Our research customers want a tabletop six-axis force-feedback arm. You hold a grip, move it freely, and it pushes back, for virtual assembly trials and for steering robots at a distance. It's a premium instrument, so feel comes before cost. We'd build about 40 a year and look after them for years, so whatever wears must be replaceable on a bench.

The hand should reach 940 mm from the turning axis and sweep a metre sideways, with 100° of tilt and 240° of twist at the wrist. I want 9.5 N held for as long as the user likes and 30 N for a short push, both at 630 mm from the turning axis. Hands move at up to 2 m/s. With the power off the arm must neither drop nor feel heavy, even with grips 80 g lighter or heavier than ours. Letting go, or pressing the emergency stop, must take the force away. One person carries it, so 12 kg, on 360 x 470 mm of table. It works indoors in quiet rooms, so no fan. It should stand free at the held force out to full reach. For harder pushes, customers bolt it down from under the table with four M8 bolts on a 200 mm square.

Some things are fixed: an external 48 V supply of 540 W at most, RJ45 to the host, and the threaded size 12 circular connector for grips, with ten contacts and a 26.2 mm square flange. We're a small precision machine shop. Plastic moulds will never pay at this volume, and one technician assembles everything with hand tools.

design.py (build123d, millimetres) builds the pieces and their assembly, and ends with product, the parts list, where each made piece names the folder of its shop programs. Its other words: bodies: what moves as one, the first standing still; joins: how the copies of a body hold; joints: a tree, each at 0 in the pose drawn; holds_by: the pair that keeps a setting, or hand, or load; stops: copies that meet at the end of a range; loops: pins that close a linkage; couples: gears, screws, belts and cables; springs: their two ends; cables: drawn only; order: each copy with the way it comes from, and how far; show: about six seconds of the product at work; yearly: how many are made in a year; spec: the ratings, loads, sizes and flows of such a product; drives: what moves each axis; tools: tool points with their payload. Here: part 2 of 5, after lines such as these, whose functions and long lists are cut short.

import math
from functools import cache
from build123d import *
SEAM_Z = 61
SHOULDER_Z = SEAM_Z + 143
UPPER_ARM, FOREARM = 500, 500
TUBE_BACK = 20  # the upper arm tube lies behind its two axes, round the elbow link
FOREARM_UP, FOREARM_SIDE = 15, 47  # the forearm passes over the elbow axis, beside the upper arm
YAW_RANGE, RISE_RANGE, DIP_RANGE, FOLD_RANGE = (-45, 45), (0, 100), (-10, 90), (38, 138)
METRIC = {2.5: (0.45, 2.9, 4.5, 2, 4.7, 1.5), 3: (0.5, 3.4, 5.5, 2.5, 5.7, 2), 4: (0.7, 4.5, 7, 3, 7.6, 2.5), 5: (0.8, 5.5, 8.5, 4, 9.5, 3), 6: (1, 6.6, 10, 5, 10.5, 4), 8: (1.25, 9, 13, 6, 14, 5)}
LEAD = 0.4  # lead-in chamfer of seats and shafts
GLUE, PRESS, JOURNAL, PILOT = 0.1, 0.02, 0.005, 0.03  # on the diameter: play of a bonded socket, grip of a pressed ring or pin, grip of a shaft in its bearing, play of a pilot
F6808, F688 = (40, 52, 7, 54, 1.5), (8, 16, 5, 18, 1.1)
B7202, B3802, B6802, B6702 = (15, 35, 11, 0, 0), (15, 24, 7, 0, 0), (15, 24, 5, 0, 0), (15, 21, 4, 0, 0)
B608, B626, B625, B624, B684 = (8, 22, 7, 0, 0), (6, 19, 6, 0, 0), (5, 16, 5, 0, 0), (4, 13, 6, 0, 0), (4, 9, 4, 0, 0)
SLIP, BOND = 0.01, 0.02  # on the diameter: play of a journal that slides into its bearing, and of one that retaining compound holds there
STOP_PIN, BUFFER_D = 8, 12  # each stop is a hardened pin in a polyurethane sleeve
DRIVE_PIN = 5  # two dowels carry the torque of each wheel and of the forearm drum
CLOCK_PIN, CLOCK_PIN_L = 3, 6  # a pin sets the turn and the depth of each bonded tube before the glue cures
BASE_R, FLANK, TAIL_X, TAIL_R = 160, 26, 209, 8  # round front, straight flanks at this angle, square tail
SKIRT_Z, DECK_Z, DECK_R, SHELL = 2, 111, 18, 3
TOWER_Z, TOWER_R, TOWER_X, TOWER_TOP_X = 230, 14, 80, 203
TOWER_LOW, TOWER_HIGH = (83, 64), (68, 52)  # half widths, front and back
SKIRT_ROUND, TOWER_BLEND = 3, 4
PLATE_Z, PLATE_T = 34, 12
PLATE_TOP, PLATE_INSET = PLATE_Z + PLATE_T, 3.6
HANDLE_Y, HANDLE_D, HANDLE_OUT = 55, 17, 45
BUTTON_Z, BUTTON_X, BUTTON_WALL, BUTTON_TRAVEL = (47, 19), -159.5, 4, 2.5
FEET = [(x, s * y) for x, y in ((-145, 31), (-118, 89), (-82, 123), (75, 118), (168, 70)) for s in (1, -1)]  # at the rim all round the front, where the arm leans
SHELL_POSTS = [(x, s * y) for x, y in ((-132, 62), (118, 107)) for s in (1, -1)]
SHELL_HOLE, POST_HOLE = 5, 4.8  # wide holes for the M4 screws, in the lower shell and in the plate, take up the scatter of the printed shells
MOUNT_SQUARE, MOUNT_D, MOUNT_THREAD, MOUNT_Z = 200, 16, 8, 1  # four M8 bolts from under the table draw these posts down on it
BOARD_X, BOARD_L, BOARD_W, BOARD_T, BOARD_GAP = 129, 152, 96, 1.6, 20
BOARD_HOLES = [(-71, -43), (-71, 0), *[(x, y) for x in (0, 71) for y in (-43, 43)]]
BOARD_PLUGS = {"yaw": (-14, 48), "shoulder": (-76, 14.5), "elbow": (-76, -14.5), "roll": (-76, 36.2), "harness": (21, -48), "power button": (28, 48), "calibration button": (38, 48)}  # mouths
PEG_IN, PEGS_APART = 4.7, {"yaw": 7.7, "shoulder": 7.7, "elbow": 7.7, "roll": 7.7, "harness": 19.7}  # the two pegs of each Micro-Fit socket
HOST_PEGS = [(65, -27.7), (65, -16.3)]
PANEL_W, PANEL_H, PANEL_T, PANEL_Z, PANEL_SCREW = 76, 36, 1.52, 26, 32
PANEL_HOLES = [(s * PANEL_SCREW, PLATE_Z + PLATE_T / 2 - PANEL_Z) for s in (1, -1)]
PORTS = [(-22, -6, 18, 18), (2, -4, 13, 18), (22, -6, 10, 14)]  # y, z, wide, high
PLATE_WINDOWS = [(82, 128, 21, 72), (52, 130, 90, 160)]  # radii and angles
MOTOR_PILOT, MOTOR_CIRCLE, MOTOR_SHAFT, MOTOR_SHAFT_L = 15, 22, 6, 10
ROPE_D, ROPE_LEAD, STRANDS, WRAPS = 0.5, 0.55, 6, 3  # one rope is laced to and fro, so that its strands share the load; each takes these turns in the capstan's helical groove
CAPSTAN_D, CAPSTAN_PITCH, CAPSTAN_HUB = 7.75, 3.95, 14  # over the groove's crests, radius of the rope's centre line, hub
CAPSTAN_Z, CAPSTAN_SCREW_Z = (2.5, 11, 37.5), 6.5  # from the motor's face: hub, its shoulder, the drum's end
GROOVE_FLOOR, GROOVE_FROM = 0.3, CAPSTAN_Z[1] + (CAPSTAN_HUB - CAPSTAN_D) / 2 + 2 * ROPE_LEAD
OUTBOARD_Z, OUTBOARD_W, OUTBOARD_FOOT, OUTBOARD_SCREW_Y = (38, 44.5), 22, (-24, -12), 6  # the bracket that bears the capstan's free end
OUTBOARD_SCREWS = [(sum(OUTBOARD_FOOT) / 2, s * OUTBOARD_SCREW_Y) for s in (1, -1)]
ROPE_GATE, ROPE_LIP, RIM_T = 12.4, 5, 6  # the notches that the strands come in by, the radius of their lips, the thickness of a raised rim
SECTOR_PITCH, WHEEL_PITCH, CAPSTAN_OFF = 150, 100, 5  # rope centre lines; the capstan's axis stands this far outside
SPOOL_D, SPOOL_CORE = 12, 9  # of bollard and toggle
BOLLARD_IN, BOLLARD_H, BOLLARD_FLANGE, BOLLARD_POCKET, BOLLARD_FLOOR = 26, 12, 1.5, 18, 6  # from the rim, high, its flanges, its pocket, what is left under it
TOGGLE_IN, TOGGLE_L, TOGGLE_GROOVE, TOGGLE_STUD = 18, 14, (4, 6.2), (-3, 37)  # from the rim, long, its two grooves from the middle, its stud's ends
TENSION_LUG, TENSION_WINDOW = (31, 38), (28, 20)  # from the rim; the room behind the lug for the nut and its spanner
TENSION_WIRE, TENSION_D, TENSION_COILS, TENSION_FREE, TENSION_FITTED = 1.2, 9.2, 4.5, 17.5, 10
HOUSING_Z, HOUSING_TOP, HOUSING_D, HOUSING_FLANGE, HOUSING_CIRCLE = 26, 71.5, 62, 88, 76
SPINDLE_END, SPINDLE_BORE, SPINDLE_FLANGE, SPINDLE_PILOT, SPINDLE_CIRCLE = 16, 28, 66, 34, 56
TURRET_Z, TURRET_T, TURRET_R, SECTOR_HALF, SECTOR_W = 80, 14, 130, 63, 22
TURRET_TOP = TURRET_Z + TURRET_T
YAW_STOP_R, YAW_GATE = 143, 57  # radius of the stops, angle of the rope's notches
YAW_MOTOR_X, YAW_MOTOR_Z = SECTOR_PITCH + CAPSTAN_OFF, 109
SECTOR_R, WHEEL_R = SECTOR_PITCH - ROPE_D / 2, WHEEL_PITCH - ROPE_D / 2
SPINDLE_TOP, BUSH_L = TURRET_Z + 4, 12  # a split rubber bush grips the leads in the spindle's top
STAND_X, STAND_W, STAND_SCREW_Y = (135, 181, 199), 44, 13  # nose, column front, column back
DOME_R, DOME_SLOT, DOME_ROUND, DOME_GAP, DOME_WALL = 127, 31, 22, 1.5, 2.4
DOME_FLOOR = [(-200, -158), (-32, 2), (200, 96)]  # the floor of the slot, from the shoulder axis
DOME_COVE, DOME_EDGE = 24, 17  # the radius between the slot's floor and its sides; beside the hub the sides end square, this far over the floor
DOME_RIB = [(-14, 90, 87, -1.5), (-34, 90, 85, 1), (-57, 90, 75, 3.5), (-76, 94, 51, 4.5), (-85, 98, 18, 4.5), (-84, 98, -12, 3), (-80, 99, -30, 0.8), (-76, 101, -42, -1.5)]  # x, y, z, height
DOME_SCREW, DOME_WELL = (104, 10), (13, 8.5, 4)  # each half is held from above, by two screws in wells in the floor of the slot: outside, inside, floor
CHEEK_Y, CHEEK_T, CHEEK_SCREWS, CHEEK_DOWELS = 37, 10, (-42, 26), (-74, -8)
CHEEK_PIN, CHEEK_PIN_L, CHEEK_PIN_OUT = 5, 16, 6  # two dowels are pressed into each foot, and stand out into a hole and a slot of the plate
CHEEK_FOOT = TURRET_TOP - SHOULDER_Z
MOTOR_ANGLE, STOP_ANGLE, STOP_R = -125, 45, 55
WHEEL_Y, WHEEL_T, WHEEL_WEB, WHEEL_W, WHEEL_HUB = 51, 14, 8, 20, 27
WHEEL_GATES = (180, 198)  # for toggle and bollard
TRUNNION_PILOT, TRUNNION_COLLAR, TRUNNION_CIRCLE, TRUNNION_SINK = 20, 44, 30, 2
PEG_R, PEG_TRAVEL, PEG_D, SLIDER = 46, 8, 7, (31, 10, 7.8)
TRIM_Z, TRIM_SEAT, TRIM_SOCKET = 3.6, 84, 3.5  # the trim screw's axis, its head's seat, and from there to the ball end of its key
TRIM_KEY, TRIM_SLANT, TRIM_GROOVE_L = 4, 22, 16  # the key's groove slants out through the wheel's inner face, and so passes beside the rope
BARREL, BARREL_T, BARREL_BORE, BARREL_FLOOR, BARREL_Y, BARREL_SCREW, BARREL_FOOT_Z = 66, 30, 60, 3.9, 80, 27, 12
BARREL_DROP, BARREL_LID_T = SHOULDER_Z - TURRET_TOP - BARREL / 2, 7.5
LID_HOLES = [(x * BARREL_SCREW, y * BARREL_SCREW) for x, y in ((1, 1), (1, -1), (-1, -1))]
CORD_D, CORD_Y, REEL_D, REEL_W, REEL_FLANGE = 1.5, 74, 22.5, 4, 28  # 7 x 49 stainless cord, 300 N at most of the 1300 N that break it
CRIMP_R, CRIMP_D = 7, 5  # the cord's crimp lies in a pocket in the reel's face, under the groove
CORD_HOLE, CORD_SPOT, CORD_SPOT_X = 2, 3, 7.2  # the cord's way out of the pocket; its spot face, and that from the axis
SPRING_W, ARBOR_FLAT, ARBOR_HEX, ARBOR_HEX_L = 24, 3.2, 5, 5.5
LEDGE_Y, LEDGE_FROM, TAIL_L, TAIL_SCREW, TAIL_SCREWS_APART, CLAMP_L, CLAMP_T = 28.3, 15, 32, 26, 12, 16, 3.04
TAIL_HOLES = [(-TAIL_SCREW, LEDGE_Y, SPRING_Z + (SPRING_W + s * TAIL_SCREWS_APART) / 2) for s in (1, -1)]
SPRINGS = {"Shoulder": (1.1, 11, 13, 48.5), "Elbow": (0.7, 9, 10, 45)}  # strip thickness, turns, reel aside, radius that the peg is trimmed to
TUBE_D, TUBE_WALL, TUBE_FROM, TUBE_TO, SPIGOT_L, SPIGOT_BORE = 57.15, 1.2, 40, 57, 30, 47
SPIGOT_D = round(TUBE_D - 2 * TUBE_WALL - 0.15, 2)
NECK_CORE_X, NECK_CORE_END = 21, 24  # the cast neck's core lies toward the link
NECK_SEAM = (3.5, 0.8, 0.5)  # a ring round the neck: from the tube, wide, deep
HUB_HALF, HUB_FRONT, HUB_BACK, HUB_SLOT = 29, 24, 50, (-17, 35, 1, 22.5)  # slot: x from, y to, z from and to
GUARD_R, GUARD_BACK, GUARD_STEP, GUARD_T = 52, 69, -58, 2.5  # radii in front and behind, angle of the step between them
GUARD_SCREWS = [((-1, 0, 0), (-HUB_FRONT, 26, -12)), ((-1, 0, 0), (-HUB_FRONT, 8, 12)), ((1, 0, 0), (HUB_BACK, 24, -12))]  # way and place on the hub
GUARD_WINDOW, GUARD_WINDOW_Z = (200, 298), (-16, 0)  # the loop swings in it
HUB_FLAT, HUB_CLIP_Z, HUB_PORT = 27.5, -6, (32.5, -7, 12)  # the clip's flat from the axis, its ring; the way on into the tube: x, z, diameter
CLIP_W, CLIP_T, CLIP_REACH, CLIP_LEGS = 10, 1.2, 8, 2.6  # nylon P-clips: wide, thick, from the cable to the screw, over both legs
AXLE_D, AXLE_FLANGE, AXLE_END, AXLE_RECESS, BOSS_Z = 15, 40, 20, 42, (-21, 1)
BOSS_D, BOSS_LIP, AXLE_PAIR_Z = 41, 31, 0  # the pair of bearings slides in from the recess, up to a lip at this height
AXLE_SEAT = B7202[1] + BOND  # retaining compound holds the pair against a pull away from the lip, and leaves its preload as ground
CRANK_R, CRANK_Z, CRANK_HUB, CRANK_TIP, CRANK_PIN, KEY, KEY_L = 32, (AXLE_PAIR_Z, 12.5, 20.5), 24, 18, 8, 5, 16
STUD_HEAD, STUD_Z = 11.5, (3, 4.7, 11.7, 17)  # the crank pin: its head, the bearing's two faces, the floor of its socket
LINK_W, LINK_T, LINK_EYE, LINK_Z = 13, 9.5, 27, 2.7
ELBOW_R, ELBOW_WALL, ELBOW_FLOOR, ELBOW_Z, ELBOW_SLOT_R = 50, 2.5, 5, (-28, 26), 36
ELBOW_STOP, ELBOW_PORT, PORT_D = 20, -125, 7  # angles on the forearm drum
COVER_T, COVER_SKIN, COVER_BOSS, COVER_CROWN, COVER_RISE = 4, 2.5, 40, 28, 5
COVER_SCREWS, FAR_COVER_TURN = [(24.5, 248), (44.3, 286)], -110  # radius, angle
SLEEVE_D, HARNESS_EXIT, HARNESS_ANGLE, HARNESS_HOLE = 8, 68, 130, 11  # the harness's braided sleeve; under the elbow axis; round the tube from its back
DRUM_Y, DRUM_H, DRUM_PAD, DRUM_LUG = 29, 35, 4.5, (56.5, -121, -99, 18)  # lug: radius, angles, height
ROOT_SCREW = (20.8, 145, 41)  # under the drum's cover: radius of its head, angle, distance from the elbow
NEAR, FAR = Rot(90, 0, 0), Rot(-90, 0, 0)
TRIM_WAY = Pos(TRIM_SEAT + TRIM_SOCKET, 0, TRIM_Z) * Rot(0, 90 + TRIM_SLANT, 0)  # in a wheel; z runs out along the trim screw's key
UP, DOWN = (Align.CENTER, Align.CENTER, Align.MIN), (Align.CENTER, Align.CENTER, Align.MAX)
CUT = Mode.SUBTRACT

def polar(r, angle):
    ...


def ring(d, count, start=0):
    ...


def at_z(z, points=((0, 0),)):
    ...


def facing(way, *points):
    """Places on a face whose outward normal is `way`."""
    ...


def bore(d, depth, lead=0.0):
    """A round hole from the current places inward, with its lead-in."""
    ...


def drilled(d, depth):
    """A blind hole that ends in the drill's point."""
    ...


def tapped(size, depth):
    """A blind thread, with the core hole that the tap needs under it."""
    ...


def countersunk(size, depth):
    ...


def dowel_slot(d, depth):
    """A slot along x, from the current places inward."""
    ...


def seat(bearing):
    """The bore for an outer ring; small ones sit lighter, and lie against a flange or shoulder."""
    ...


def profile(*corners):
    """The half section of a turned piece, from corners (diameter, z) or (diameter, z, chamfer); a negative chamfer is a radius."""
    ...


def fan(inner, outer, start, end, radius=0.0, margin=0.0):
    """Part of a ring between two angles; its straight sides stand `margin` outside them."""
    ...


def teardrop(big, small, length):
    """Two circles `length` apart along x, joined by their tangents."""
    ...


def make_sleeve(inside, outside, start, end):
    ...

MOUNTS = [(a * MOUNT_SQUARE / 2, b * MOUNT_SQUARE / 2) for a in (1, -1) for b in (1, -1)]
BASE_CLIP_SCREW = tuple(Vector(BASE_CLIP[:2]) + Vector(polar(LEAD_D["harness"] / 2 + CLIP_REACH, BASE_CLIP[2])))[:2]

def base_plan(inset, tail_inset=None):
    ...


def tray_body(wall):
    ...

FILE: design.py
def make_lower_shell():
    with BuildPart() as shell:
        add(tray_body(0))
        add(tray_body(SHELL), mode=CUT)
        with Locations(*at_z(SKIRT_Z + SKIRT_ROUND - 0.5, FEET)):
            Cylinder(11.5, 10.5, align=UP)
            Cylinder(6, PLATE_Z - SKIRT_Z - SKIRT_ROUND + 0.5, align=UP)
        with Locations(*at_z(SKIRT_Z + 1, SHELL_POSTS)):
            Cylinder(6.5, PLATE_Z - SKIRT_Z - 1, align=UP)
        with Locations(*facing((0, 0, -1), *at_z(SKIRT_Z, FEET))):
            bore(20.6, 10 - SKIRT_Z)
            bore(SHELL_HOLE, PLATE_Z)
        with Locations(*facing((0, 0, -1), *at_z(SKIRT_Z, SHELL_POSTS))):
            bore(8.5, PLATE_Z - SKIRT_Z - 4)
            bore(SHELL_HOLE, PLATE_Z)
        with Locations(*facing((1, 0, 0), *[(BUTTON_X + 2, 0, z) for z in BUTTON_Z])):
            Cylinder(11.5, BUTTON_WALL - 2, align=UP)
        with Locations(*facing((-1, 0, 0), *[(BUTTON_X - 1, 0, z) for z in BUTTON_Z])):
            bore(19, 1)
            bore(16.3, 10)
        with Locations(*facing((1, 0, 0), *[(TAIL_X, s * HANDLE_Y, PLATE_Z + PLATE_T / 2) for s in (1, -1)])):
            bore(HANDLE_D + 0.6, SHELL + 1)
        with BuildSketch(Plane.YZ.offset(TAIL_X)):
            with Locations((0, PANEL_Z)):
                RectangleRounded(PANEL_W + 1, PANEL_H + 1, 2.5)
        extrude(amount=-SHELL - 0.5, mode=CUT)
        with Locations(*at_z(SKIRT_Z + SHELL, MOUNTS)):
            bore(MOUNT_D + 1, SHELL)
        with Locations(*[(x, 0, SKIRT_Z) for x in range(70, 180, 12)]):  # vents under the drive board
            Box(3.5, 70, 3 * SHELL, mode=CUT)
        split(bisect_by=Plane.XY.offset(SEAM_Z), keep=Keep.BOTTOM)
    return shell.part


@cache
def hood_body(wall):
    """The deck and the rear housing as one body."""
    inset, low = 0.5 + wall, SEAM_Z - wall
    with BuildPart() as deck:
        with BuildSketch(Plane.XY.offset(low)):
            add(base_plan(inset, inset + 1.5))
        extrude(amount=DECK_Z - SEAM_Z)
        fillet([e for e in deck.edges().group_by(Axis.Z)[-1] if e.center().X < TOWER_TOP_X - 10], DECK_R - wall)
        fillet([e for e in deck.faces().sort_by(Axis.X)[-1].edges() if abs(e.center().Y) > 20], TAIL_R - 2 - wall)
    with BuildPart() as tower:
        for z, back, (front_y, back_y) in ((low, TAIL_X - 0.5, TOWER_LOW), (TOWER_Z - wall, TOWER_TOP_X, TOWER_HIGH)):
            with BuildSketch(Plane.XY.offset(z)):
                Polygon((TOWER_X, wall - front_y), (back - wall, wall - back_y), (back - wall, back_y - wall), (TOWER_X, front_y - wall), align=None)
        loft()
        fillet([e for e in tower.edges().group_by(Axis.Z)[-1] if abs(e.center().Y) > 20], TOWER_R - wall)
        fillet([e for e in tower.faces().sort_by(Axis.X)[-1].edges() if e.center().Z > SEAM_Z + 10], 5 - wall)
        add(deck.part)
        if not wall:
            fillet([e for e in tower.edges().filter_by_position(Axis.Z, DECK_Z - 0.01, DECK_Z + 0.01) if TOWER_X + 20 < e.center().X < TOWER_TOP_X - 20 and abs(e.center().Y) < TOWER_LOW[0]], TOWER_BLEND)
    return tower.part


def make_upper_shell():
    with BuildPart() as shell:
        add(hood_body(0))
        add(hood_body(SHELL), mode=CUT)
        with BuildPart(mode=Mode.PRIVATE) as posts:
            with Locations(*at_z(SEAM_Z, SHELL_POSTS)):
                Cylinder(5, DECK_Z - SEAM_Z, align=UP)
            add(hood_body(SHELL / 2), mode=Mode.INTERSECT)
            with Locations(*at_z(PLATE_TOP, SHELL_POSTS)):
                Cylinder(5, SEAM_Z - PLATE_TOP, align=UP)
            for x, y in SHELL_POSTS:  # a web from each post to the wall
                with Locations(Location((x, y, SEAM_Z + 1), math.degrees(math.atan2(y, x)) if x < 0 else math.copysign(90 - FLANK, y))):
                    Box(12 if x < 0 else 9.5, 4, DECK_Z - DECK_R - SEAM_Z + 4, align=(Align.MIN, Align.CENTER, Align.MIN))
        add(posts.part)
        with Locations(*facing((0, 0, -1), *at_z(PLATE_TOP, SHELL_POSTS))):
            bore(5, 8)
            bore(4.4, 12)
        with Locations((0, 0, DECK_Z - 2 * SHELL)):
            Cylinder(DOME_R + DOME_GAP, TOWER_Z, align=UP, mode=CUT)
    return shell.part


def make_base_plate():
    with BuildPart() as plate:
        with BuildSketch() as plan:
            add(base_plan(PLATE_INSET))
            fillet(plan.vertices().group_by(Axis.X)[-1], TAIL_R - 2)
            with Locations((-BASE_R, 0)):  # room for the buttons
                RectangleRounded(110, 30, 8, mode=CUT)
            for inner, outer, *angles in PLATE_WINDOWS:  # for the leads
                for side in (1, -1):
                    add(fan(inner, outer, *sorted(side * a for a in angles), 8), mode=CUT)
        extrude(amount=PLATE_T)
        with Locations((0, 0, PLATE_T)):
            bore(HOUSING_D, PLATE_T, LEAD)
            for points, d in ((ring(HOUSING_CIRCLE, 6), 5), ([*FEET, BASE_CLIP_SCREW], 4), (YAW_STOPS, STOP_PIN - PRESS), (SHELL_POSTS, POST_HOLE), (MOUNTS, METRIC[MOUNT_THREAD][1]), ([(x + BOARD_X, y) for x, y in BOARD_HOLES], 3)):
                with Locations(*points):
                    bore(d, PLATE_T)
            with Locations(*STAND_SCREWS):
                bore(5.5, PLATE_T)
        with Locations(*facing((1, 0, 0), *[(TAIL_X - PLATE_INSET, s * HANDLE_Y, PLATE_T / 2) for s in (1, -1)])):
            tapped(6, 14)
        with Locations(*facing((1, 0, 0), *[(TAIL_X - PLATE_INSET, s * PANEL_SCREW, PLATE_T / 2) for s in (1, -1)])):
            tapped(3, 6)
    return plate.part


@cache
def make_mounting_post():
    """One thread runs through it: a screw from above holds it to the plate, and the table's bolt takes the rest."""
    with BuildPart() as post:
        revolve(profile((MOUNT_THREAD, MOUNT_Z), (MOUNT_D, MOUNT_Z, LEAD), (MOUNT_D, PLATE_Z, LEAD), (MOUNT_THREAD, PLATE_Z)), Axis.Z)
    return post.part


def make_panel():
    with BuildPart() as panel:
        with BuildSketch():
            RectangleRounded(PANEL_W, PANEL_H, 2)
            for x, y, wide, high in PORTS:
                with Locations((x, y)):
                    RectangleRounded(wide, high, 0.8, mode=CUT)
            with Locations(*PANEL_HOLES):
                Circle(METRIC[3][1] / 2, mode=CUT)
        extrude(amount=PANEL_T)
    return panel.part


def make_drive_board():
    with BuildPart() as board:
        with BuildSketch():
            Rectangle(BOARD_L, BOARD_W)
            with Locations(*BOARD_HOLES):
                Circle(1.6, mode=CUT)
            for name, apart in PEGS_APART.items():
                x, y = BOARD_PLUGS[name]
                with Locations(*[(x + PEG_IN, y + s * apart / 2) if x == -BOARD_L / 2 else (x + s * apart / 2, y - math.copysign(PEG_IN, y)) for s in (1, -1)]):
                    Circle(1.5, mode=CUT)
            with Locations(*HOST_PEGS):
                Circle(3.25 / 2, mode=CUT)
        extrude(amount=BOARD_T)
    return board.part


# Yaw
YAW_STOPS = [polar(YAW_STOP_R, s * (SECTOR_HALF + YAW_RANGE[1] + math.degrees(math.asin(BUFFER_D / 2 / YAW_STOP_R)))) for s in (1, -1)]
STAND_SCREWS = [((STAND_X[1] + STAND_X[2]) / 2, s * STAND_SCREW_Y) for s in (1, -1)]
CHEEK_HOLES = [[(s * x, -s * (CHEEK_Y + CHEEK_T / 2)) for s in (1, -1) for x in row] for row in (CHEEK_SCREWS, CHEEK_DOWELS)]
CHEEK_SLOTS, CHEEK_PIN_HOLES = CHEEK_HOLES[1][::2], CHEEK_HOLES[1][1::2]
BARREL_HOLES = [(s * (aside + x), -s * (BARREL_Y + BARREL_FOOT_Z)) for s, (_, _, aside, _) in zip((1, -1), SPRINGS.values()) for x in (-BARREL_SCREW, BARREL_SCREW)]
DOME_HOLES = [(x * DOME_SCREW[0], y * DOME_SCREW[1]) for y in (-1, 1) for x in (1, -1)]


def make_yaw_housing():
    inside, flange = seat(F6808), PLATE_TOP + 6
    with BuildPart() as housing:
        revolve(profile((inside, HOUSING_Z, LEAD), (HOUSING_D - PILOT, HOUSING_Z, 0.8), (HOUSING_D - PILOT, PLATE_TOP), (HOUSING_FLANGE, PLATE_TOP, LEAD), (HOUSING_FLANGE, flange, LEAD), (HOUSING_D, flange, -1),
                        (HOUSING_D, HOUSING_TOP, LEAD), (inside, HOUSING_TOP, LEAD)), Axis.Z)
        with Locations(*at_z(flange, ring(HOUSING_CIRCLE, 6))):
            bore(5.5, 6)
    return housing.part


def make_yaw_spindle():
    d, shoulder = F6808[0], HOUSING_TOP + F6808[4]
    with BuildPart() as spindle:
        revolve(profile((SPINDLE_BORE, SPINDLE_END, 1), (d, SPINDLE_END, 1), (d, HOUSING_Z - 1), (d + JOURNAL, HOUSING_Z), (d + JOURNAL, shoulder), (43.5, shoulder), (43.5, shoulder + 1), (SPINDLE_FLANGE, shoulder + 1, LEAD), (SPINDLE_FLANGE, TURRET_Z, LEAD),
                        (SPINDLE_PILOT - PILOT, TURRET_Z), (SPINDLE_PILOT - PILOT, SPINDLE_TOP, LEAD), (SPINDLE_BORE, SPINDLE_TOP, 1)), Axis.Z)
        with Locations(*at_z(TURRET_Z, ring(SPINDLE_CIRCLE, 6))):
            bore(4, 6)
    return spindle.part


def rope_gate(rim, angle, deep):
    """The notch through a rim, with round lips, by which the strands come in."""
    half = ROPE_GATE / 2
    spread = math.degrees(math.asin((half + ROPE_LIP) / (rim - ROPE_LIP)))
    lip = polar(rim - ROPE_LIP, spread)[0]
    with BuildSketch() as gate:
        with BuildLine() as side:
            FilletPolyline((rim - deep, 0), (rim - deep, half), (lip, half), radius=3.3)
            TangentArc((lip, half), polar(rim, spread), tangent=(1, 0))
            Polyline(polar(rim, spread), polar(rim + 2, spread), (rim + 2, 0))
            mirror(side.line, Plane.XZ)
        make_face()
    return Rot(0, 0, angle) * gate.sketch


def toggle_room(rim, angle):
    """The toggle's guide and, behind the lug, the window for spring and nut."""
    with BuildSketch() as room:
        add(rope_gate(rim, angle, TENSION_LUG[0]))
        with Locations(Location(polar(rim - TENSION_LUG[1], angle), angle)):
            RectangleRounded(*TENSION_WINDOW, 3.3, align=(Align.MAX, Align.CENTER))
    return room.sketch


def bollard_room(rim, angle):
    with BuildSketch() as room:
        add(rope_gate(rim, angle, BOLLARD_IN))
        with Locations(polar(rim - BOLLARD_IN, angle)):
            Circle(BOLLARD_POCKET / 2)
    return room.sketch


def stud_hole(rim, angle, z):
    with Locations(*facing((*polar(1, angle), 0), (*polar(rim - TENSION_LUG[0], angle), z))):
        bore(METRIC[4][1], TENSION_LUG[1] - TENSION_LUG[0])


def make_turret_plate():
    """The sector's rim is raised on the underside."""
    raised = SECTOR_W - TURRET_T
    with BuildPart() as plate:
        with BuildSketch() as plan:
            Circle(TURRET_R)
            add(fan(100, SECTOR_R, -SECTOR_HALF, SECTOR_HALF))
            fillet([v for v in plan.vertices() if abs(math.hypot(v.X, v.Y) - TURRET_R) < 0.1 and 0 < v.X < TURRET_R - 1], 3.5)
            add(fan(114, 138, -26, 26, 7), mode=CUT)
            for side in (1, -1):
                add(fan(96, 122, *sorted((side * 31, side * 46)), 7), mode=CUT)
                add(fan(92, 122, *sorted((side * 121, side * 160)), 7), mode=CUT)
                with Locations((side * 67, 0)):
                    RectangleRounded(56, 62, 7, mode=CUT)
            with Locations((-10, -63.5)):
                RectangleRounded(84, 25, 7, mode=CUT)
            with Locations((0, 63.5)):
                RectangleRounded(104, 25, 7, mode=CUT)
        extrude(amount=TURRET_T)
        extrude(fan(SECTOR_R - RIM_T, SECTOR_R, -SECTOR_HALF, SECTOR_HALF), -raised)
        with BuildSketch(Plane.XY.offset(-raised)):
            add(toggle_room(SECTOR_R, -YAW_GATE))
        extrude(amount=SECTOR_W, mode=CUT)
        with BuildSketch(Plane.XY.offset(-raised)):
            add(bollard_room(SECTOR_R, YAW_GATE))
        extrude(amount=SECTOR_W - BOLLARD_FLOOR, mode=CUT)
        stud_hole(SECTOR_R, -YAW_GATE, TURRET_T / 2)
        with Locations(*facing((0, 0, -1), (0, 0, 0))):
            bore(SPINDLE_PILOT, TURRET_T, LEAD)
        with Locations((0, 0, TURRET_T)):
            with Locations(*ring(SPINDLE_CIRCLE, 6)):
                bore(8, 7.5)
            with Locations(polar(SECTOR_R - BOLLARD_IN, YAW_GATE)):
                countersunk(4, BOLLARD_FLOOR)
            for points, d in ((ring(SPINDLE_CIRCLE, 6) + BARREL_HOLES, 4.5), (CHEEK_HOLES[0], 5.5), (CHEEK_PIN_HOLES, CHEEK_PIN), (DOME_HOLES, 4)):
                with Locations(*points):
                    bore(d, TURRET_T)
            with Locations(*CHEEK_SLOTS):
                dowel_slot(CHEEK_PIN, CHEEK_PIN_OUT + 1)
    return plate.part


def motor_face():
    """Pilot and screw holes for a motor, and the threads for its capstan's bracket."""
    bore(MOTOR_PILOT, CHEEK_T, LEAD)
    for points, d in ((ring(MOTOR_CIRCLE, 4, 45), 3.4), (OUTBOARD_SCREWS, 4)):
        with Locations(*points):
            bore(d, CHEEK_T)


def make_motor_stand():
    nose, front, back = STAND_X
    high = YAW_MOTOR_Z - PLATE_TOP
    with BuildPart() as stand:
        with BuildSketch(Plane.XZ):
            Polygon((front, 0), (back, 0), (back, high), (nose, high), (nose, high - CHEEK_T), (front, high - CHEEK_T), align=None)
        extrude(amount=STAND_W / 2, both=True)
        with Locations((YAW_MOTOR_X, 0, high)):
            with Locations(Rot(0, 0, 180)):
                motor_face()
        with Locations(*facing((0, 0, -1), *at_z(0, STAND_SCREWS))):
            tapped(5, 10)
    return stand.part


@cache
def capstan_blank():
    """The hub tapers into the drum well beyond the shaft's end. The journal at the far end slides into its bearing, so no pressing force passes through the motor."""
    hub, shoulder, end = CAPSTAN_Z
    drum, journal, tip = shoulder + (CAPSTAN_HUB - CAPSTAN_D) / 2, B625[0] - BOND, OUTBOARD_Z[0] + B625[2]
    with BuildPart() as capstan:
        revolve(profile((0, MOTOR_SHAFT_L + 0.5), (MOTOR_SHAFT, MOTOR_SHAFT_L + 0.5), (MOTOR_SHAFT, hub, 0.3), (CAPSTAN_HUB, hub, 0.3), (CAPSTAN_HUB, shoulder), (CAPSTAN_D, drum, -1), (CAPSTAN_D, end, 0.5),
                        (journal, end, -0.3), (journal, tip, 0.3), (0, tip)), Axis.Z)
        with Locations(*facing((1, 0, 0), (CAPSTAN_HUB / 2, 0, CAPSTAN_SCREW_Z))):
            bore(4, CAPSTAN_HUB / 2)
    return capstan.part


@cache
def make_capstan():
    """The groove has a flat floor and flanks at 60 degrees, and so beds the rope on three sides."""
    floor, deep = CAPSTAN_PITCH - ROPE_D / 2, 0.2
    half = GROOVE_FLOOR / 2 + deep * math.tan(math.radians(30))
    with BuildPart() as turn:
        with BuildLine():
            Helix(ROPE_LEAD, ROPE_LEAD, floor)
        with BuildSketch(Plane.XZ):
            Polygon((floor, -GROOVE_FLOOR / 2), (floor + deep, -half), (floor + deep, half), (floor, GROOVE_FLOOR / 2), align=None)
        sweep(is_frenet=True)
    with BuildPart() as capstan:
        add(capstan_blank())
        with Locations(*[(0, 0, GROOVE_FROM + k * ROPE_LEAD) for k in range(math.ceil((CAPSTAN_Z[2] - GROOVE_FROM) / ROPE_LEAD))]):
            add(turn.part, mode=CUT)
    return capstan.part


@cache
def make_capstan_bracket():
    """It finds its place on the capstan's journal, and is then screwed tight; z runs from the motor's face."""
    (low, high), (back, front) = OUTBOARD_Z, OUTBOARD_FOOT
    with BuildPart() as bracket:
        with BuildSketch(Plane.XY.offset(low)):
            Circle(OUTBOARD_W / 2)
            Rectangle(-back, OUTBOARD_W, align=(Align.MAX, Align.CENTER))
        extrude(amount=high - low)
        with Locations((back, 0, CHEEK_T)):
            Box(front - back, OUTBOARD_W, low - CHEEK_T, align=(Align.MIN, Align.CENTER, Align.MIN))
        with Locations(*facing((0, 0, -1), (0, 0, low))):
            bore(seat(B625), B625[2], 0.3)
            bore(12.5, high - low)
        with Locations(*at_z(high, OUTBOARD_SCREWS)):
            bore(4.5, high - CHEEK_T)
    return bracket.part


@cache
def make_bollard():
    """The rope goes round it three times, between its ways to the toggle."""
    low, high = BOLLARD_FLANGE, BOLLARD_H - BOLLARD_FLANGE
    with BuildPart() as bollard:
        revolve(profile((4, 0), (SPOOL_D, 0, 0.3), (SPOOL_D, low), (SPOOL_CORE, low), (SPOOL_CORE, high), (SPOOL_D, high), (SPOOL_D, BOLLARD_H, 0.3), (4, BOLLARD_H)), Axis.Z)
    return bollard.part


@cache
def make_toggle():
    """Each groove takes one bight of the rope and the crimped eye of one end; the stud is locked in the thread between them."""
    (near, far), end = TOGGLE_GROOVE, TOGGLE_L / 2
    grooves = [corner for low, high in ((-far, -near), (near, far)) for corner in ((SPOOL_D, low), (SPOOL_CORE, low), (SPOOL_CORE, high), (SPOOL_D, high))]
    with BuildPart() as toggle:
        revolve(profile((0, -end), (SPOOL_D, -end, 0.2), *grooves, (SPOOL_D, end, 0.2), (0, end)), Axis.Z)
        with Locations(*facing((1, 0, 0), (SPOOL_D / 2, 0, 0))):
            bore(4, SPOOL_D)
    return toggle.part


@cache
def make_tension_spring():
    with BuildPart() as spring:
        revolve(profile((TENSION_D - 2 * TENSION_WIRE, 0), (TENSION_D, 0), (TENSION_D, TENSION_FITTED), (TENSION_D - 2 * TENSION_WIRE, TENSION_FITTED)), Axis.Z)
    return spring.part


# Turret
@cache
def make_cheek():
    motor, stop = polar(WHEEL_PITCH + CAPSTAN_OFF, MOTOR_ANGLE), polar(STOP_R, STOP_ANGLE)
    with BuildPart() as cheek:
        with BuildSketch() as plan:
            Polygon((-84, CHEEK_FOOT), (36, CHEEK_FOOT), (36, -10), (54, 52), (-28, 36), (-84, -70), align=None)
            fillet([v for v in plan.vertices() if v.Y > CHEEK_FOOT + 1], 12)
            with BuildSketch(mode=CUT) as window:
                Polygon((-32, -90), (22, -90), (22, -38), (-48, -38), align=None)
                fillet(window.vertices(), 8)
        extrude(amount=CHEEK_T)
        with Locations((0, 0, CHEEK_T)):
            bore(seat(F6808), CHEEK_T, LEAD)
            with Locations(stop):
                bore(STOP_PIN - PRESS, CHEEK_T)
            with Locations(motor):
                motor_face()
        with Locations(*facing((0, -1, 0), *[(x, CHEEK_FOOT, CHEEK_T / 2) for x in CHEEK_SCREWS])):
            tapped(5, 13)
        with Locations(*facing((0, -1, 0), *[(x, CHEEK_FOOT, CHEEK_T / 2) for x in CHEEK_DOWELS])):
            bore(CHEEK_PIN - PRESS, CHEEK_PIN_L - CHEEK_PIN_OUT + 1)
    return cheek.part

@cache
def make_wheel():
    """The spoke on +x carries the balancer's peg, that on -x the rope's ends; the ends of the two windows are the stops."""
    rim, travel, (toggle, bollard) = WHEEL_R - RIM_T, RISE_RANGE[1] - RISE_RANGE[0], WHEEL_GATES
    slot_from, slot_to = PEG_R - 5.5 - PEG_TRAVEL, PEG_R - 4.5 + SLIDER[0] + PEG_TRAVEL
    with BuildPart() as wheel:
        with BuildSketch():
            Circle(WHEEL_R)
            add(toggle_room(WHEEL_R, toggle), mode=CUT)
            for side in (1, -1):
                add(fan(WHEEL_HUB, rim, *sorted((side * STOP_ANGLE, side * (STOP_ANGLE + travel))), 7, BUFFER_D / 2), mode=CUT)
                add(fan(52, rim, *sorted((side * 14, side * 35)), 7), mode=CUT)
        extrude(amount=WHEEL_W)
        with Locations((0, 0, WHEEL_W)):
            bore(2 * rim, WHEEL_W - WHEEL_T)
            bore(2 * WHEEL_HUB - 12, WHEEL_W - WHEEL_WEB)
        with BuildSketch(Plane.XY.offset(BOLLARD_FLOOR)):
            add(bollard_room(WHEEL_R, bollard))
        extrude(amount=WHEEL_W, mode=CUT)
        stud_hole(WHEEL_R, toggle, WHEEL_T / 2)
        with Locations(*facing((0, 0, -1), (*polar(WHEEL_R - BOLLARD_IN, bollard), 0))):
            countersunk(4, BOLLARD_FLOOR)
        with Locations((0, 0, WHEEL_WEB)):
            for points, d in ((ring(TRUNNION_CIRCLE, 4, 45), 4.5), (ring(TRUNNION_CIRCLE, 2), DRIVE_PIN)):
                with Locations(*points):
                    bore(d, WHEEL_WEB)
        with Locations(*facing((0, 0, -1), (0, 0, 0))):
            bore(TRUNNION_COLLAR, TRUNNION_SINK, LEAD)
        with BuildSketch():  # the slider's guide, and the groove and pocket that keep the trim screw from moving along
            with Locations(((slot_from + slot_to) / 2, 0)):
                RectangleRounded(slot_to - slot_from, SLIDER[1] + 0.2, 3.3)
            with Locations((TRIM_SEAT, 0)):
                Rectangle(TRIM_SEAT - slot_from, 4.3, align=(Align.MAX, Align.CENTER))
                RectangleRounded(4.3, 12, 2.1, align=(Align.MIN, Align.CENTER))
        extrude(amount=SLIDER[2] + 0.2, mode=CUT)
        with BuildSketch():
            with Locations((PEG_R, 0)):
                SlotCenterToCenter(2 * PEG_TRAVEL, PEG_D + 0.2)
        extrude(amount=WHEEL_T, mode=CUT)
        with BuildSketch(Plane(TRIM_WAY)):
            Circle(TRIM_KEY / 2)
            Rectangle(TRIM_KEY, TRIM_KEY, align=(Align.MIN, Align.CENTER))
        extrude(amount=TRIM_GROOVE_L, mode=CUT)
    return wheel.part


@cache
def make_trunnion():
    collar, end = CHEEK_Y + CHEEK_T + F6808[4], WHEEL_Y + TRUNNION_SINK
    with BuildPart() as trunnion:
        revolve(profile((12, HUB_HALF - 2.5), (TRUNNION_PILOT - PILOT, HUB_HALF - 2.5, LEAD), (TRUNNION_PILOT - PILOT, HUB_HALF), (F6808[0] + JOURNAL, HUB_HALF, 0.6), (F6808[0] + JOURNAL, collar), (TRUNNION_COLLAR - PILOT, collar, 0.2),
                        (TRUNNION_COLLAR - PILOT, end, LEAD), (12, end)), Axis.Z)
        with Locations(*at_z(end, ring(TRUNNION_CIRCLE, 4, 45))):
            bore(4.5, end - HUB_HALF)
        with Locations(*at_z(end, ring(TRUNNION_CIRCLE, 2))):
            bore(DRIVE_PIN - PRESS, end - HUB_HALF)
    return trunnion.part


@cache
def make_slider():
    long, wide, high = SLIDER
    with BuildPart() as slider:
        with BuildSketch():
            with Locations((long / 2 - 5, 0)):
                RectangleRounded(long, wide, 3.3)
        extrude(amount=high)
        with Locations((0, 0, high)):
            bore(4, high)
        with Locations(*facing((1, 0, 0), (long - 5, 0, TRIM_Z - 0.2))):
            tapped(4, long - 9.5)
    return slider.part


@cache
def make_peg_bush():
    """It is screwed fast to the slider and carries the cord's sheave; its collar rides on the wheel's face."""
    foot, face, top = SLIDER[2] + 0.2, WHEEL_T + 0.1, CORD_Y - WHEEL_Y - B624[2] / 2
    with BuildPart() as bush:
        revolve(profile((4.1, foot), (PEG_D, foot, 0.2), (PEG_D, face), (12, face), (12, top - 0.5), (6.5, top - 0.5), (6.5, top), (4.1, top)), Axis.Z)
    return bush.part


@cache
def make_barrel():
    with BuildPart() as barrel:
        with BuildSketch() as plan:
            Rectangle(BARREL, BARREL)
            fillet(plan.vertices().group_by(Axis.Y)[-1], 5)
        extrude(amount=BARREL_T)
        with BuildSketch(Plane.XY.offset(BARREL_FLOOR)):
            Circle(BARREL_BORE / 2)
            Polygon((-BARREL, LEDGE_Y), (-LEDGE_FROM, LEDGE_Y), (-LEDGE_FROM, 0), (-3, 0), (-3, BARREL), (-BARREL, BARREL), align=None)  # the tail's way out
        extrude(amount=BARREL_T, mode=CUT)
        with Locations(*facing((0, 0, -1), (0, 0, 0))):
            bore(seat(F688), BARREL_FLOOR, 0.3)
        with Locations(*at_z(BARREL_T, LID_HOLES)):
            tapped(3, 7)
        with Locations(*facing((0, 1, 0), *TAIL_HOLES)):
            tapped(4, 7.5)
        with Locations(*facing((0, -1, 0), *[(s * BARREL_SCREW, -BARREL / 2, BARREL_FOOT_Z) for s in (1, -1)])):
            tapped(4, 8)
    return barrel.part


@cache
def make_barrel_lid():
    with BuildPart() as lid:
        with BuildSketch():
            RectangleRounded(BARREL, BARREL - 1, 5)
        extrude(amount=3)
        Cylinder(13, BARREL_LID_T, align=UP)
        with Locations(*facing((0, 0, -1), (0, 0, 0))):
            bore(seat(B626), B626[2], 0.3)
            bore(13, BARREL_LID_T)
        with Locations(*at_z(3, LID_HOLES)):
            bore(3.4, 3)
    return lid.part


@cache
def make_spring_clamp():
    """x runs along the spring's tail from its screws, toward the coils."""
    with BuildPart() as clamp:
        with BuildSketch():
            with Locations((TAIL_SCREW - TAIL_L + CLAMP_L / 2, 0)):
                RectangleRounded(CLAMP_L, SPRING_W, 1.5)
            with GridLocations(0, TAIL_SCREWS_APART, 1, 2):
                Circle(METRIC[4][1] / 2, mode=CUT)
        extrude(amount=CLAMP_T)
    return clamp.part


@cache
def make_arbor():
    cord, end = CORD_Y - BARREL_Y, BARREL_T + B626[2]
    low, high, collar = cord - REEL_W / 2, cord + REEL_W / 2, -F688[4] - 0.5
    with BuildPart() as arbor:
        revolve(profile((0, low - 1.5), (REEL_FLANGE, low - 1.5, 0.3), (REEL_FLANGE, low), (REEL_D, low), (REEL_D, high), (REEL_FLANGE, high), (REEL_FLANGE, high + 1.5, 0.3), (20, high + 1.5),
                        (20, collar, 0.3), (10.4, collar), (10.4, -F688[4]), (F688[0] + JOURNAL, -F688[4]), (F688[0] + JOURNAL, BARREL_T, 0.3), (B626[0] + JOURNAL, BARREL_T),
                        (B626[0] + JOURNAL, end), (0, end)), Axis.Z)
        with BuildSketch(Plane.XY.offset(end)):  # it stands out of the lid, for the socket that winds the spring
            RegularPolygon(ARBOR_HEX / 2, 6, major_radius=False)
        extrude(amount=ARBOR_HEX_L)
        with Locations((-ARBOR_FLAT - 2, 0, BARREL_FLOOR + 0.5)):  # the flat that drives the spring's eye
            Box(4, 10, BARREL_T, align=UP, mode=CUT)
        with Locations(*facing((0, 0, -1), (0, -CRIMP_R, low - 1.5))):
            drilled(CRIMP_D, REEL_W + 1)
        with Locations(*facing((-1, 0, 0), (-REEL_D / 2, -CRIMP_R, cord))):  # the cord leaves the pocket the way it is wound, and takes one dead turn
            bore(CORD_SPOT, REEL_D / 2 - CORD_SPOT_X)
            bore(CORD_HOLE, REEL_D / 2)
    return arbor.part


def slot_side(wall):
    """All that lies over the floor of the dome's slot, seen along the shoulder axis."""
    with BuildSketch() as side:
        with BuildLine():
            floor = [(x, z - wall * lean) for (x, z), lean in zip(DOME_FLOOR, (1.4, 1.3, 1.1))]
            FilletPolyline(*floor, radius=40 - wall)
            Polyline(floor[-1], (floor[-1][0], 200), (floor[0][0], 200), floor[0])
        make_face()
    return side.sketch


@cache
def dome_body(wall):
    """A round tower with a ball top, split into two lobes by a slot with rounded lips; z = 0 is the shoulder axis."""
    r, half, deep = DOME_R - wall, DOME_SLOT + wall, 140
    with BuildPart() as slot:
        with BuildSketch(Plane.XZ):
            add(slot_side(wall))
        extrude(amount=half, both=True)
        fillet([e for e in slot.edges() if abs(abs(e.center().Y) - half) < 0.01 and e.center().Z < 100 and abs(e.center().X) < 199], DOME_COVE + wall)
    with BuildPart() as body:
        with BuildSketch(Plane.YZ):
            with BuildLine():
                Polyline((0, r), (0, -deep), (r, -deep), (r, 0))
                RadiusArc((r, 0), (0, r), -r)
            make_face()
        revolve(axis=Axis.Z)
        add(slot.part, mode=CUT)
        skin = [f for f in body.faces() if f.geom_type == GeomType.SPHERE or f.geom_type == GeomType.CYLINDER and f.area > 30000]
        fillet([e for f in skin for e in f.edges() if max(-e.bounding_box().min.Y, e.bounding_box().max.Y) < half + 0.1], DOME_ROUND - wall)
    return body.part


def dome_rib():
    centres = []
    for x, y, z, high in DOME_RIB:
        out = Vector(x, -y, max(z, 0)).normalized()
        centres.append(out * (DOME_R + high - 7) + Vector(0, 0, min(z, 0)))
    path = Edge.make_spline(centres)
    return Solid.sweep(Face(Wire.make_circle(7, Plane(path @ 0, z_dir=path % 0))), path)


@cache
def make_near_dome():
    foot, room, (well, inside, floor) = TURRET_TOP - SHOULDER_Z, GUARD_R + 2, DOME_WELL
    with BuildPart() as dome:
        add(dome_body(0))
        add(dome_rib())
        with BuildPart(mode=CUT):
            add(dome_body(DOME_WALL))
            with Locations(*[Location((x, y, foot - 1), 90 - math.copysign(90, x)) for x, y in DOME_HOLES[:2]]):  # the wells, each with a web to the wall
                Cylinder(well / 2, 2 * DOME_R, align=UP, mode=CUT)
                Box(DOME_R, DOME_WALL, 2 * DOME_R, align=(Align.MIN, Align.CENTER, Align.MIN), mode=CUT)
        with Locations((0, -0.1, foot)):
            Box(400, 400, 400, align=(Align.CENTER, Align.MAX, Align.MIN), mode=Mode.INTERSECT)
        with BuildSketch(Plane.XZ) as opening:  # the hub turns in the floor of the slot
            Circle(room)
            add(fan(10, GUARD_BACK + 2, -20, 100))
            Rectangle(2 * room, room, align=(Align.CENTER, Align.MAX))
        extrude(amount=DOME_SLOT - 0.5, mode=CUT)
        with BuildSketch(Plane.XZ):  # beside it, the slot's side ends in a square edge
            add(opening.sketch_local)
            with BuildSketch(mode=CUT):
                add(slot_side(0))
                offset(amount=-DOME_EDGE)
        extrude(amount=DOME_SLOT + DOME_WALL + 1, mode=CUT)
        with Locations(*at_z(DOME_R, DOME_HOLES[:2])):
            bore(inside, DOME_R - foot - floor)
            bore(METRIC[4][1], DOME_R - foot)
        with Locations(NEAR * Pos(0, 0, WHEEL_Y) * TRIM_WAY * Pos(0, 0, DOME_R - TRIM_SEAT)):  # with the link level and the turret at its stop, a ball-end key reaches the trim screw here
            bore(6, DOME_R - WHEEL_PITCH)
    return dome.part


def make_far_dome():
    with BuildPart() as dome:
        add(make_near_dome())
        mirror(about=Plane.XZ, mode=Mode.REPLACE)
    return dome.part


# Upper arm and elbow
def spigot(start, way):
    """The stub that is bonded into the upper arm tube."""
    return Plane((TUBE_BACK, start, 0), (1, 0, 0), (0, way, 0)) * Solid.revolve(profile((0, 0), (SPIGOT_D, 0), (SPIGOT_D, SPIGOT_L, 0.8), (0, SPIGOT_L)).face(), 360, Axis.Z)


def axle_seat(pin_y):
    """The seat for an axle's pair of bearings, and the hole in the spigot for the tube's pin."""
    with Locations(*facing((0, 0, -1), (0, 0, BOSS_Z[0]))):
        bore(AXLE_SEAT, AXLE_PAIR_Z - BOSS_Z[0], LEAD)
        bore(BOSS_LIP, BOSS_Z[1] - BOSS_Z[0])
    with Locations(*facing((0, 0, -1), (TUBE_BACK, pin_y, -TUBE_D / 2))):
        bore(CLOCK_PIN - PRESS, CLOCK_PIN_L + 1)


HUB_CLIP = Plane((*polar(HUB_FLAT, -45), HUB_CLIP_Z), (0, 0, -1), (1, -1, 0)).location
HUB_CLIP_D = 8  # it holds harness and roll lead


def make_hub():
    x_from, y_to, z_from, z_to = HUB_SLOT
    with BuildPart() as hub:
        with BuildSketch() as side:
            Polygon((-HUB_FRONT, -HUB_FRONT), (38, -HUB_FRONT), (HUB_BACK, 0), (HUB_BACK, TUBE_FROM), (-HUB_FRONT, TUBE_FROM), align=None)
            fillet(side.vertices().group_by(Axis.Y)[0], 3)
        extrude(amount=HUB_HALF, both=True)
        with Locations(Location((*polar(HUB_FLAT, -45), z_from + 1), -45)):  # the flat for the clip
            Box(HUB_BACK, 2 * HUB_BACK, 2 * HUB_HALF, align=(Align.MIN, Align.CENTER, Align.MAX), mode=CUT)
        add(spigot(TUBE_FROM, 1))
        with Locations(*facing((0, 1, 0), (TUBE_BACK, TUBE_FROM + SPIGOT_L, 0))):
            bore(SPIGOT_BORE, TUBE_FROM + SPIGOT_L - 24)
        with BuildSketch(Plane.YZ.offset(x_from)):  # the elbow crank swings in this slot
            with Locations((y_to - 50, (z_from + z_to) / 2)):
                RectangleRounded(100, z_to - z_from, 6.5)
        extrude(amount=80, mode=CUT)
        with Locations(*facing((0, 0, -1), (0, 0, -HUB_HALF))):
            bore(AXLE_RECESS, HUB_HALF + BOSS_Z[0])
        axle_seat(TUBE_FROM + SPIGOT_L / 2)
        with Locations((0, 0, HUB_HALF)):
            bore(TRUNNION_PILOT, HUB_HALF - z_to, LEAD)
            for points, d in ((ring(TRUNNION_CIRCLE, 4, 45), 4), (ring(TRUNNION_CIRCLE, 2, 90), DRIVE_PIN)):
                with Locations(*points):
                    bore(d, HUB_HALF - z_to)
        with Locations(*facing((0, 1, 0), (HUB_PORT[0], TUBE_FROM, HUB_PORT[1]))):
            bore(HUB_PORT[2], TUBE_FROM + HUB_FRONT)
        with Locations(HUB_CLIP * Pos(HUB_CLIP_D / 2 + CLIP_REACH, 0)):
            tapped(4, 6.5)
        with Locations(*[facing(way, place)[0] for way, place in GUARD_SCREWS]):
            tapped(3, 6.5)
    return hub.part


def guard_plan(inset):
    with BuildSketch() as plan:
        Circle(GUARD_R - inset)
        add(fan(10, GUARD_BACK - inset, GUARD_STEP + 3.5 * inset / GUARD_T, 80))
    return plan.sketch


def make_hub_guard():
    """A drum round the hub that closes the slot of the dome at every angle of the arm."""
    seats = [facing(way, place)[0] for way, place in GUARD_SCREWS]
    with BuildPart() as guard:
        with BuildSketch():
            add(guard_plan(0))
            add(guard_plan(GUARD_T), mode=CUT)
        extrude(amount=HUB_HALF + 0.5, both=True)
        with BuildSketch(Plane.XZ):  # it slides over the tube from the crank's side, and closes round it there
            with Locations((TUBE_BACK, 0)):
                Circle(TUBE_D / 2 + 0.5)
                Rectangle(TUBE_D + 1, TUBE_D, align=(Align.CENTER, Align.MAX))
                Rectangle(24, 2 * TUBE_D)
        extrude(amount=-GUARD_BACK - 1, mode=CUT)
        with BuildPart():
            with Locations(*seats):
                Cylinder(5, 35, align=UP)
            extrude(guard_plan(1), HUB_HALF, both=True, mode=Mode.INTERSECT)
        with Locations(*[place * Pos(0, 0, 35) for place in seats]):
            bore(6.4, 32)
            bore(3.4, 35)
        with BuildSketch(Plane.XY.offset(GUARD_WINDOW_Z[0])):
            add(fan(GUARD_R - 6, GUARD_R + 3, *GUARD_WINDOW))
        extrude(amount=GUARD_WINDOW_Z[1] - GUARD_WINDOW_Z[0], mode=CUT)
    return guard.part


def make_upper_tube():
    length = UPPER_ARM - TUBE_FROM - TUBE_TO
    with BuildPart() as tube:
        Cylinder(TUBE_D / 2, length, align=UP)
        with Locations((0, 0, length)):
            bore(TUBE_D - 2 * TUBE_WALL, length)
        with Locations(*facing((*polar(1, HARNESS_ANGLE), 0), (*polar(TUBE_D / 2, HARNESS_ANGLE), UPPER_ARM - TUBE_FROM - HARNESS_EXIT))):
            bore(HARNESS_HOLE, 8)
        with Locations(*facing((0, 1, 0), *[(0, TUBE_D / 2, z) for z in (SPIGOT_L / 2, length - SPIGOT_L / 2)])):
            bore(CLOCK_PIN, 8)
    return tube.part


@cache
def make_axle():
    """It slides into its bearings. Its screw draws the two inner rings together, which gives the pair the preload that is ground into it."""
    shoulder = AXLE_PAIR_Z - 2 * B7202[2]
    with BuildPart() as axle:
        revolve(profile((0, 3 - HUB_HALF), (TRUNNION_PILOT, 3 - HUB_HALF), (TRUNNION_PILOT, -HUB_HALF, LEAD), (AXLE_FLANGE, -HUB_HALF, LEAD), (AXLE_FLANGE, shoulder - 1, LEAD), (21, shoulder - 1), (21, shoulder),
                        (AXLE_D - SLIP, shoulder), (AXLE_D - SLIP, AXLE_END, LEAD), (0, AXLE_END)), Axis.Z)
        with Locations((0, 0, AXLE_END)):
            tapped(6, 13)
        with Locations(*at_z(shoulder - 1, ring(TRUNNION_CIRCLE, 4, 45))):
            bore(4, 6)
        with Locations(*at_z(shoulder - 1, ring(TRUNNION_CIRCLE, 2))):
            dowel_slot(DRIVE_PIN, 6)
        with BuildSketch(Plane.YZ.offset(AXLE_D / 2 - 3)):  # DIN 6885 keyway, open at the end
            with Locations((0, AXLE_END)):
                SlotCenterToCenter(2 * KEY_L, KEY, rotation=90)
        extrude(amount=KEY, mode=CUT)
    return axle.part


@cache
def make_crank():
    nose, arm, top = CRANK_Z
    *_, boss, floor = STUD_Z
    with BuildPart() as crank:
        with BuildSketch(Plane.XY.offset(arm)):
            add(teardrop(CRANK_HUB, CRANK_TIP, CRANK_R))
        extrude(amount=top - arm)
        revolve(profile((0, nose), (21.2, nose), (21.2, nose + 2), (CRANK_HUB, nose + 2), (CRANK_HUB, arm), (0, arm)), Axis.Z)
        with Locations(*facing((0, 0, -1), (0, 0, nose))):
            bore(AXLE_D + SLIP, top - nose, LEAD)
        with Locations((CRANK_R, 0, boss)):  # the link's inner ring is clamped on this boss
            Cylinder(STUD_HEAD / 2, arm - boss, align=UP)
        with Locations(*facing((0, 0, -1), (CRANK_R, 0, boss))):
            bore(CRANK_PIN + 2 * SLIP, floor - boss, 0.3)
        with Locations((CRANK_R, 0, top)):
            countersunk(4, top - floor)
        with Locations((0, 0, nose)):
            Box(AXLE_D / 2 + 2.3, KEY, top - nose, align=(Align.MIN, Align.CENTER, Align.MIN), mode=CUT)
    return crank.part


@cache
def make_crank_pin():
    """A screw through the crank draws its head against the link's bearing."""
    head, under, _, floor = STUD_Z
    with BuildPart() as pin:
        revolve(profile((4, head), (STUD_HEAD, head, 0.3), (STUD_HEAD, under), (CRANK_PIN + JOURNAL, under), (CRANK_PIN + JOURNAL, floor - 0.3, 0.3), (4, floor - 0.3)), Axis.Z)
    return pin.part


def make_link():
    """The long side of the parallelogram that carries the third motor's turn up to the elbow."""
    with BuildPart() as link:
        with BuildSketch() as plan:
            Rectangle(UPPER_ARM, LINK_W, align=(Align.MIN, Align.CENTER))
            with Locations((0, 0), (UPPER_ARM, 0)):
                Circle(LINK_EYE / 2)
            fillet([v for v in plan.vertices() if abs(abs(v.Y) - LINK_W / 2) < 0.01], 10)
        extrude(amount=LINK_T)
        with Locations((0, 0, LINK_T), (UPPER_ARM, 0, LINK_T)):
            bore(seat(B608), B608[2] + 0.5, 0.3)
            bore(17, LINK_T)
    return link.part


def elbow_slots():
    """The arcs in the housing's floor for the stop and for the roll motor's lead."""
    ends = [fold - 90 for fold in FOLD_RANGE]
    return [([end + 90 - angle for end in ends], wide) for angle, wide in ((ELBOW_STOP, BUFFER_D), (ELBOW_PORT, PORT_D))]


def elbow_casting(stock):
    """The housing before it is machined, with `stock` on the faces that are cut."""
    low, high = ELBOW_Z
    with BuildPart() as cup:
        with Locations((0, 0, low - stock)):
            Cylinder(ELBOW_R, high - low + 2 * stock, align=UP)
        with Locations(*facing((0, -1, 0), (TUBE_BACK, 0, 0))):
            Cylinder(TUBE_D / 2, TUBE_TO + stock, align=UP)
            if stock:
                Cylinder(SPIGOT_D / 2 + stock, TUBE_TO + SPIGOT_L + stock, align=UP)
            with Locations((0, 0, TUBE_TO - NECK_SEAM[0])):
                add(make_sleeve(TUBE_D - 2 * NECK_SEAM[2], TUBE_D + 1, 0, NECK_SEAM[1]), mode=CUT)
        if not stock:
            add(spigot(-TUBE_TO, -1))
        with Locations((0, 0, high + stock)):
            Cylinder(ELBOW_R + 0.4, 9, align=UP, mode=CUT)
        inner, floor, boss = 2 * (ELBOW_R - ELBOW_WALL), low + ELBOW_FLOOR, BOSS_Z[1] + stock
        crown = [(BOSS_D - 2 * stock, boss)] * bool(stock)  # the stock tapers away from the post
        revolve(profile((0, boss), *crown, (BOSS_D, BOSS_Z[1]), (BOSS_D, BOSS_Z[0] + 6, -1.5), (AXLE_RECESS + 8, BOSS_Z[0] + 4.5, -1.5), (AXLE_RECESS + 8, floor, -1.5), (inner, floor, -1.5), (inner, high + 2), (0, high + 2)), Axis.Z, mode=CUT)
        with Locations(*at_z(low + 1, [polar(*screw) for screw in COVER_SCREWS])):
            Cylinder(3.8, high - low - 1 + stock, align=UP)
        with Locations(Location((*polar(*COVER_SCREWS[0]), low + 1), COVER_SCREWS[0][1])):  # a web ties the inner post to the boss
            Box(COVER_SCREWS[0][0] - BOSS_D / 2 + 1, 7.6, BOSS_Z[1] - low - 1, align=(Align.MAX, Align.CENTER, Align.MIN))
        recess = (AXLE_RECESS - 2 * stock, BOSS_Z[0] - stock, -(stock or 1.5))  # round as cast and once milled, so that no crack starts here; the axle's flange stays clear of it
        revolve(profile((0, low - stock), (recess[0], low - stock), recess, (0, recess[1])), Axis.Z, mode=CUT)
        with Locations(*facing((0, 0, -1), (0, 0, low - stock))):
            bore(BOSS_LIP - 2 * stock, BOSS_Z[1] - low + 2 * stock)
        add(neck_core(stock), mode=CUT)
    return cup.part


def neck_core(past):
    """The way from the tube into the cup, for the link and the harness."""
    with BuildPart() as core:
        with Locations(*facing((0, -1, 0), (NECK_CORE_X, -TUBE_TO - SPIGOT_L - past, 0))):
            Cylinder(SPIGOT_BORE / 2, TUBE_TO + SPIGOT_L + past - NECK_CORE_END, align=DOWN)
        fillet(core.edges().group_by(Axis.Y)[-1], 2)
    return core.part


def make_elbow_housing():
    low, high = ELBOW_Z
    (stop, stop_w), (port, port_w) = elbow_slots()
    with BuildPart() as housing:
        add(elbow_casting(0))
        with Locations((0, 0, low)):
            Box(200, 200, 5, align=DOWN, mode=CUT)
        axle_seat(-TUBE_TO - SPIGOT_L / 2)
        with BuildSketch(Plane.XY.offset(low)):
            add(fan(ELBOW_SLOT_R - stop_w / 2 - 1, ELBOW_SLOT_R + stop_w / 2 + 1, *stop, 3.5, stop_w / 2))
            add(fan(ELBOW_SLOT_R - port_w / 2 - 0.5, ELBOW_SLOT_R + port_w / 2 + 0.5, *port, 3.5, port_w / 2))
        extrude(amount=ELBOW_FLOOR, mode=CUT)
        with Locations((*polar(*COVER_SCREWS[0]), high)):
            tapped(3, 6)
        with Locations((*polar(*COVER_SCREWS[1]), high)):
            bore(3, 8)
        way = Vector(polar(1, HARNESS_ANGLE)[0], 0, -polar(1, HARNESS_ANGLE)[1])
        with Locations(*facing(way, Vector(TUBE_BACK, -HARNESS_EXIT, 0) + way * TUBE_D / 2)):
            bore(HARNESS_HOLE, 8)
    return housing.part


@cache
def make_elbow_cover():
    top = COVER_T + COVER_RISE
    with BuildPart() as cover:
        revolve(profile((0, top - COVER_SKIN), (COVER_CROWN - 2, top - COVER_SKIN), (COVER_CROWN - 2, 0), (2 * ELBOW_R, 0), (2 * ELBOW_R, COVER_T, -3), (COVER_BOSS, COVER_T, -1.5), (COVER_CROWN, top, -3), (0, top)), Axis.Z)
        with Locations(*at_z(COVER_T, [polar(*screw) for screw in COVER_SCREWS])):
            countersunk(3, COVER_T)
    return cover.part


ROOT_WAY = polar(1, ROOT_SCREW[1])
ROOT_SEAT = Plane((FOREARM_UP + ROOT_SCREW[0] * ROOT_WAY[0], -ROOT_SCREW[2], FOREARM_SIDE - DRUM_Y + ROOT_SCREW[0] * ROOT_WAY[1]), z_dir=(ROOT_WAY[0], 0, ROOT_WAY[1])).location
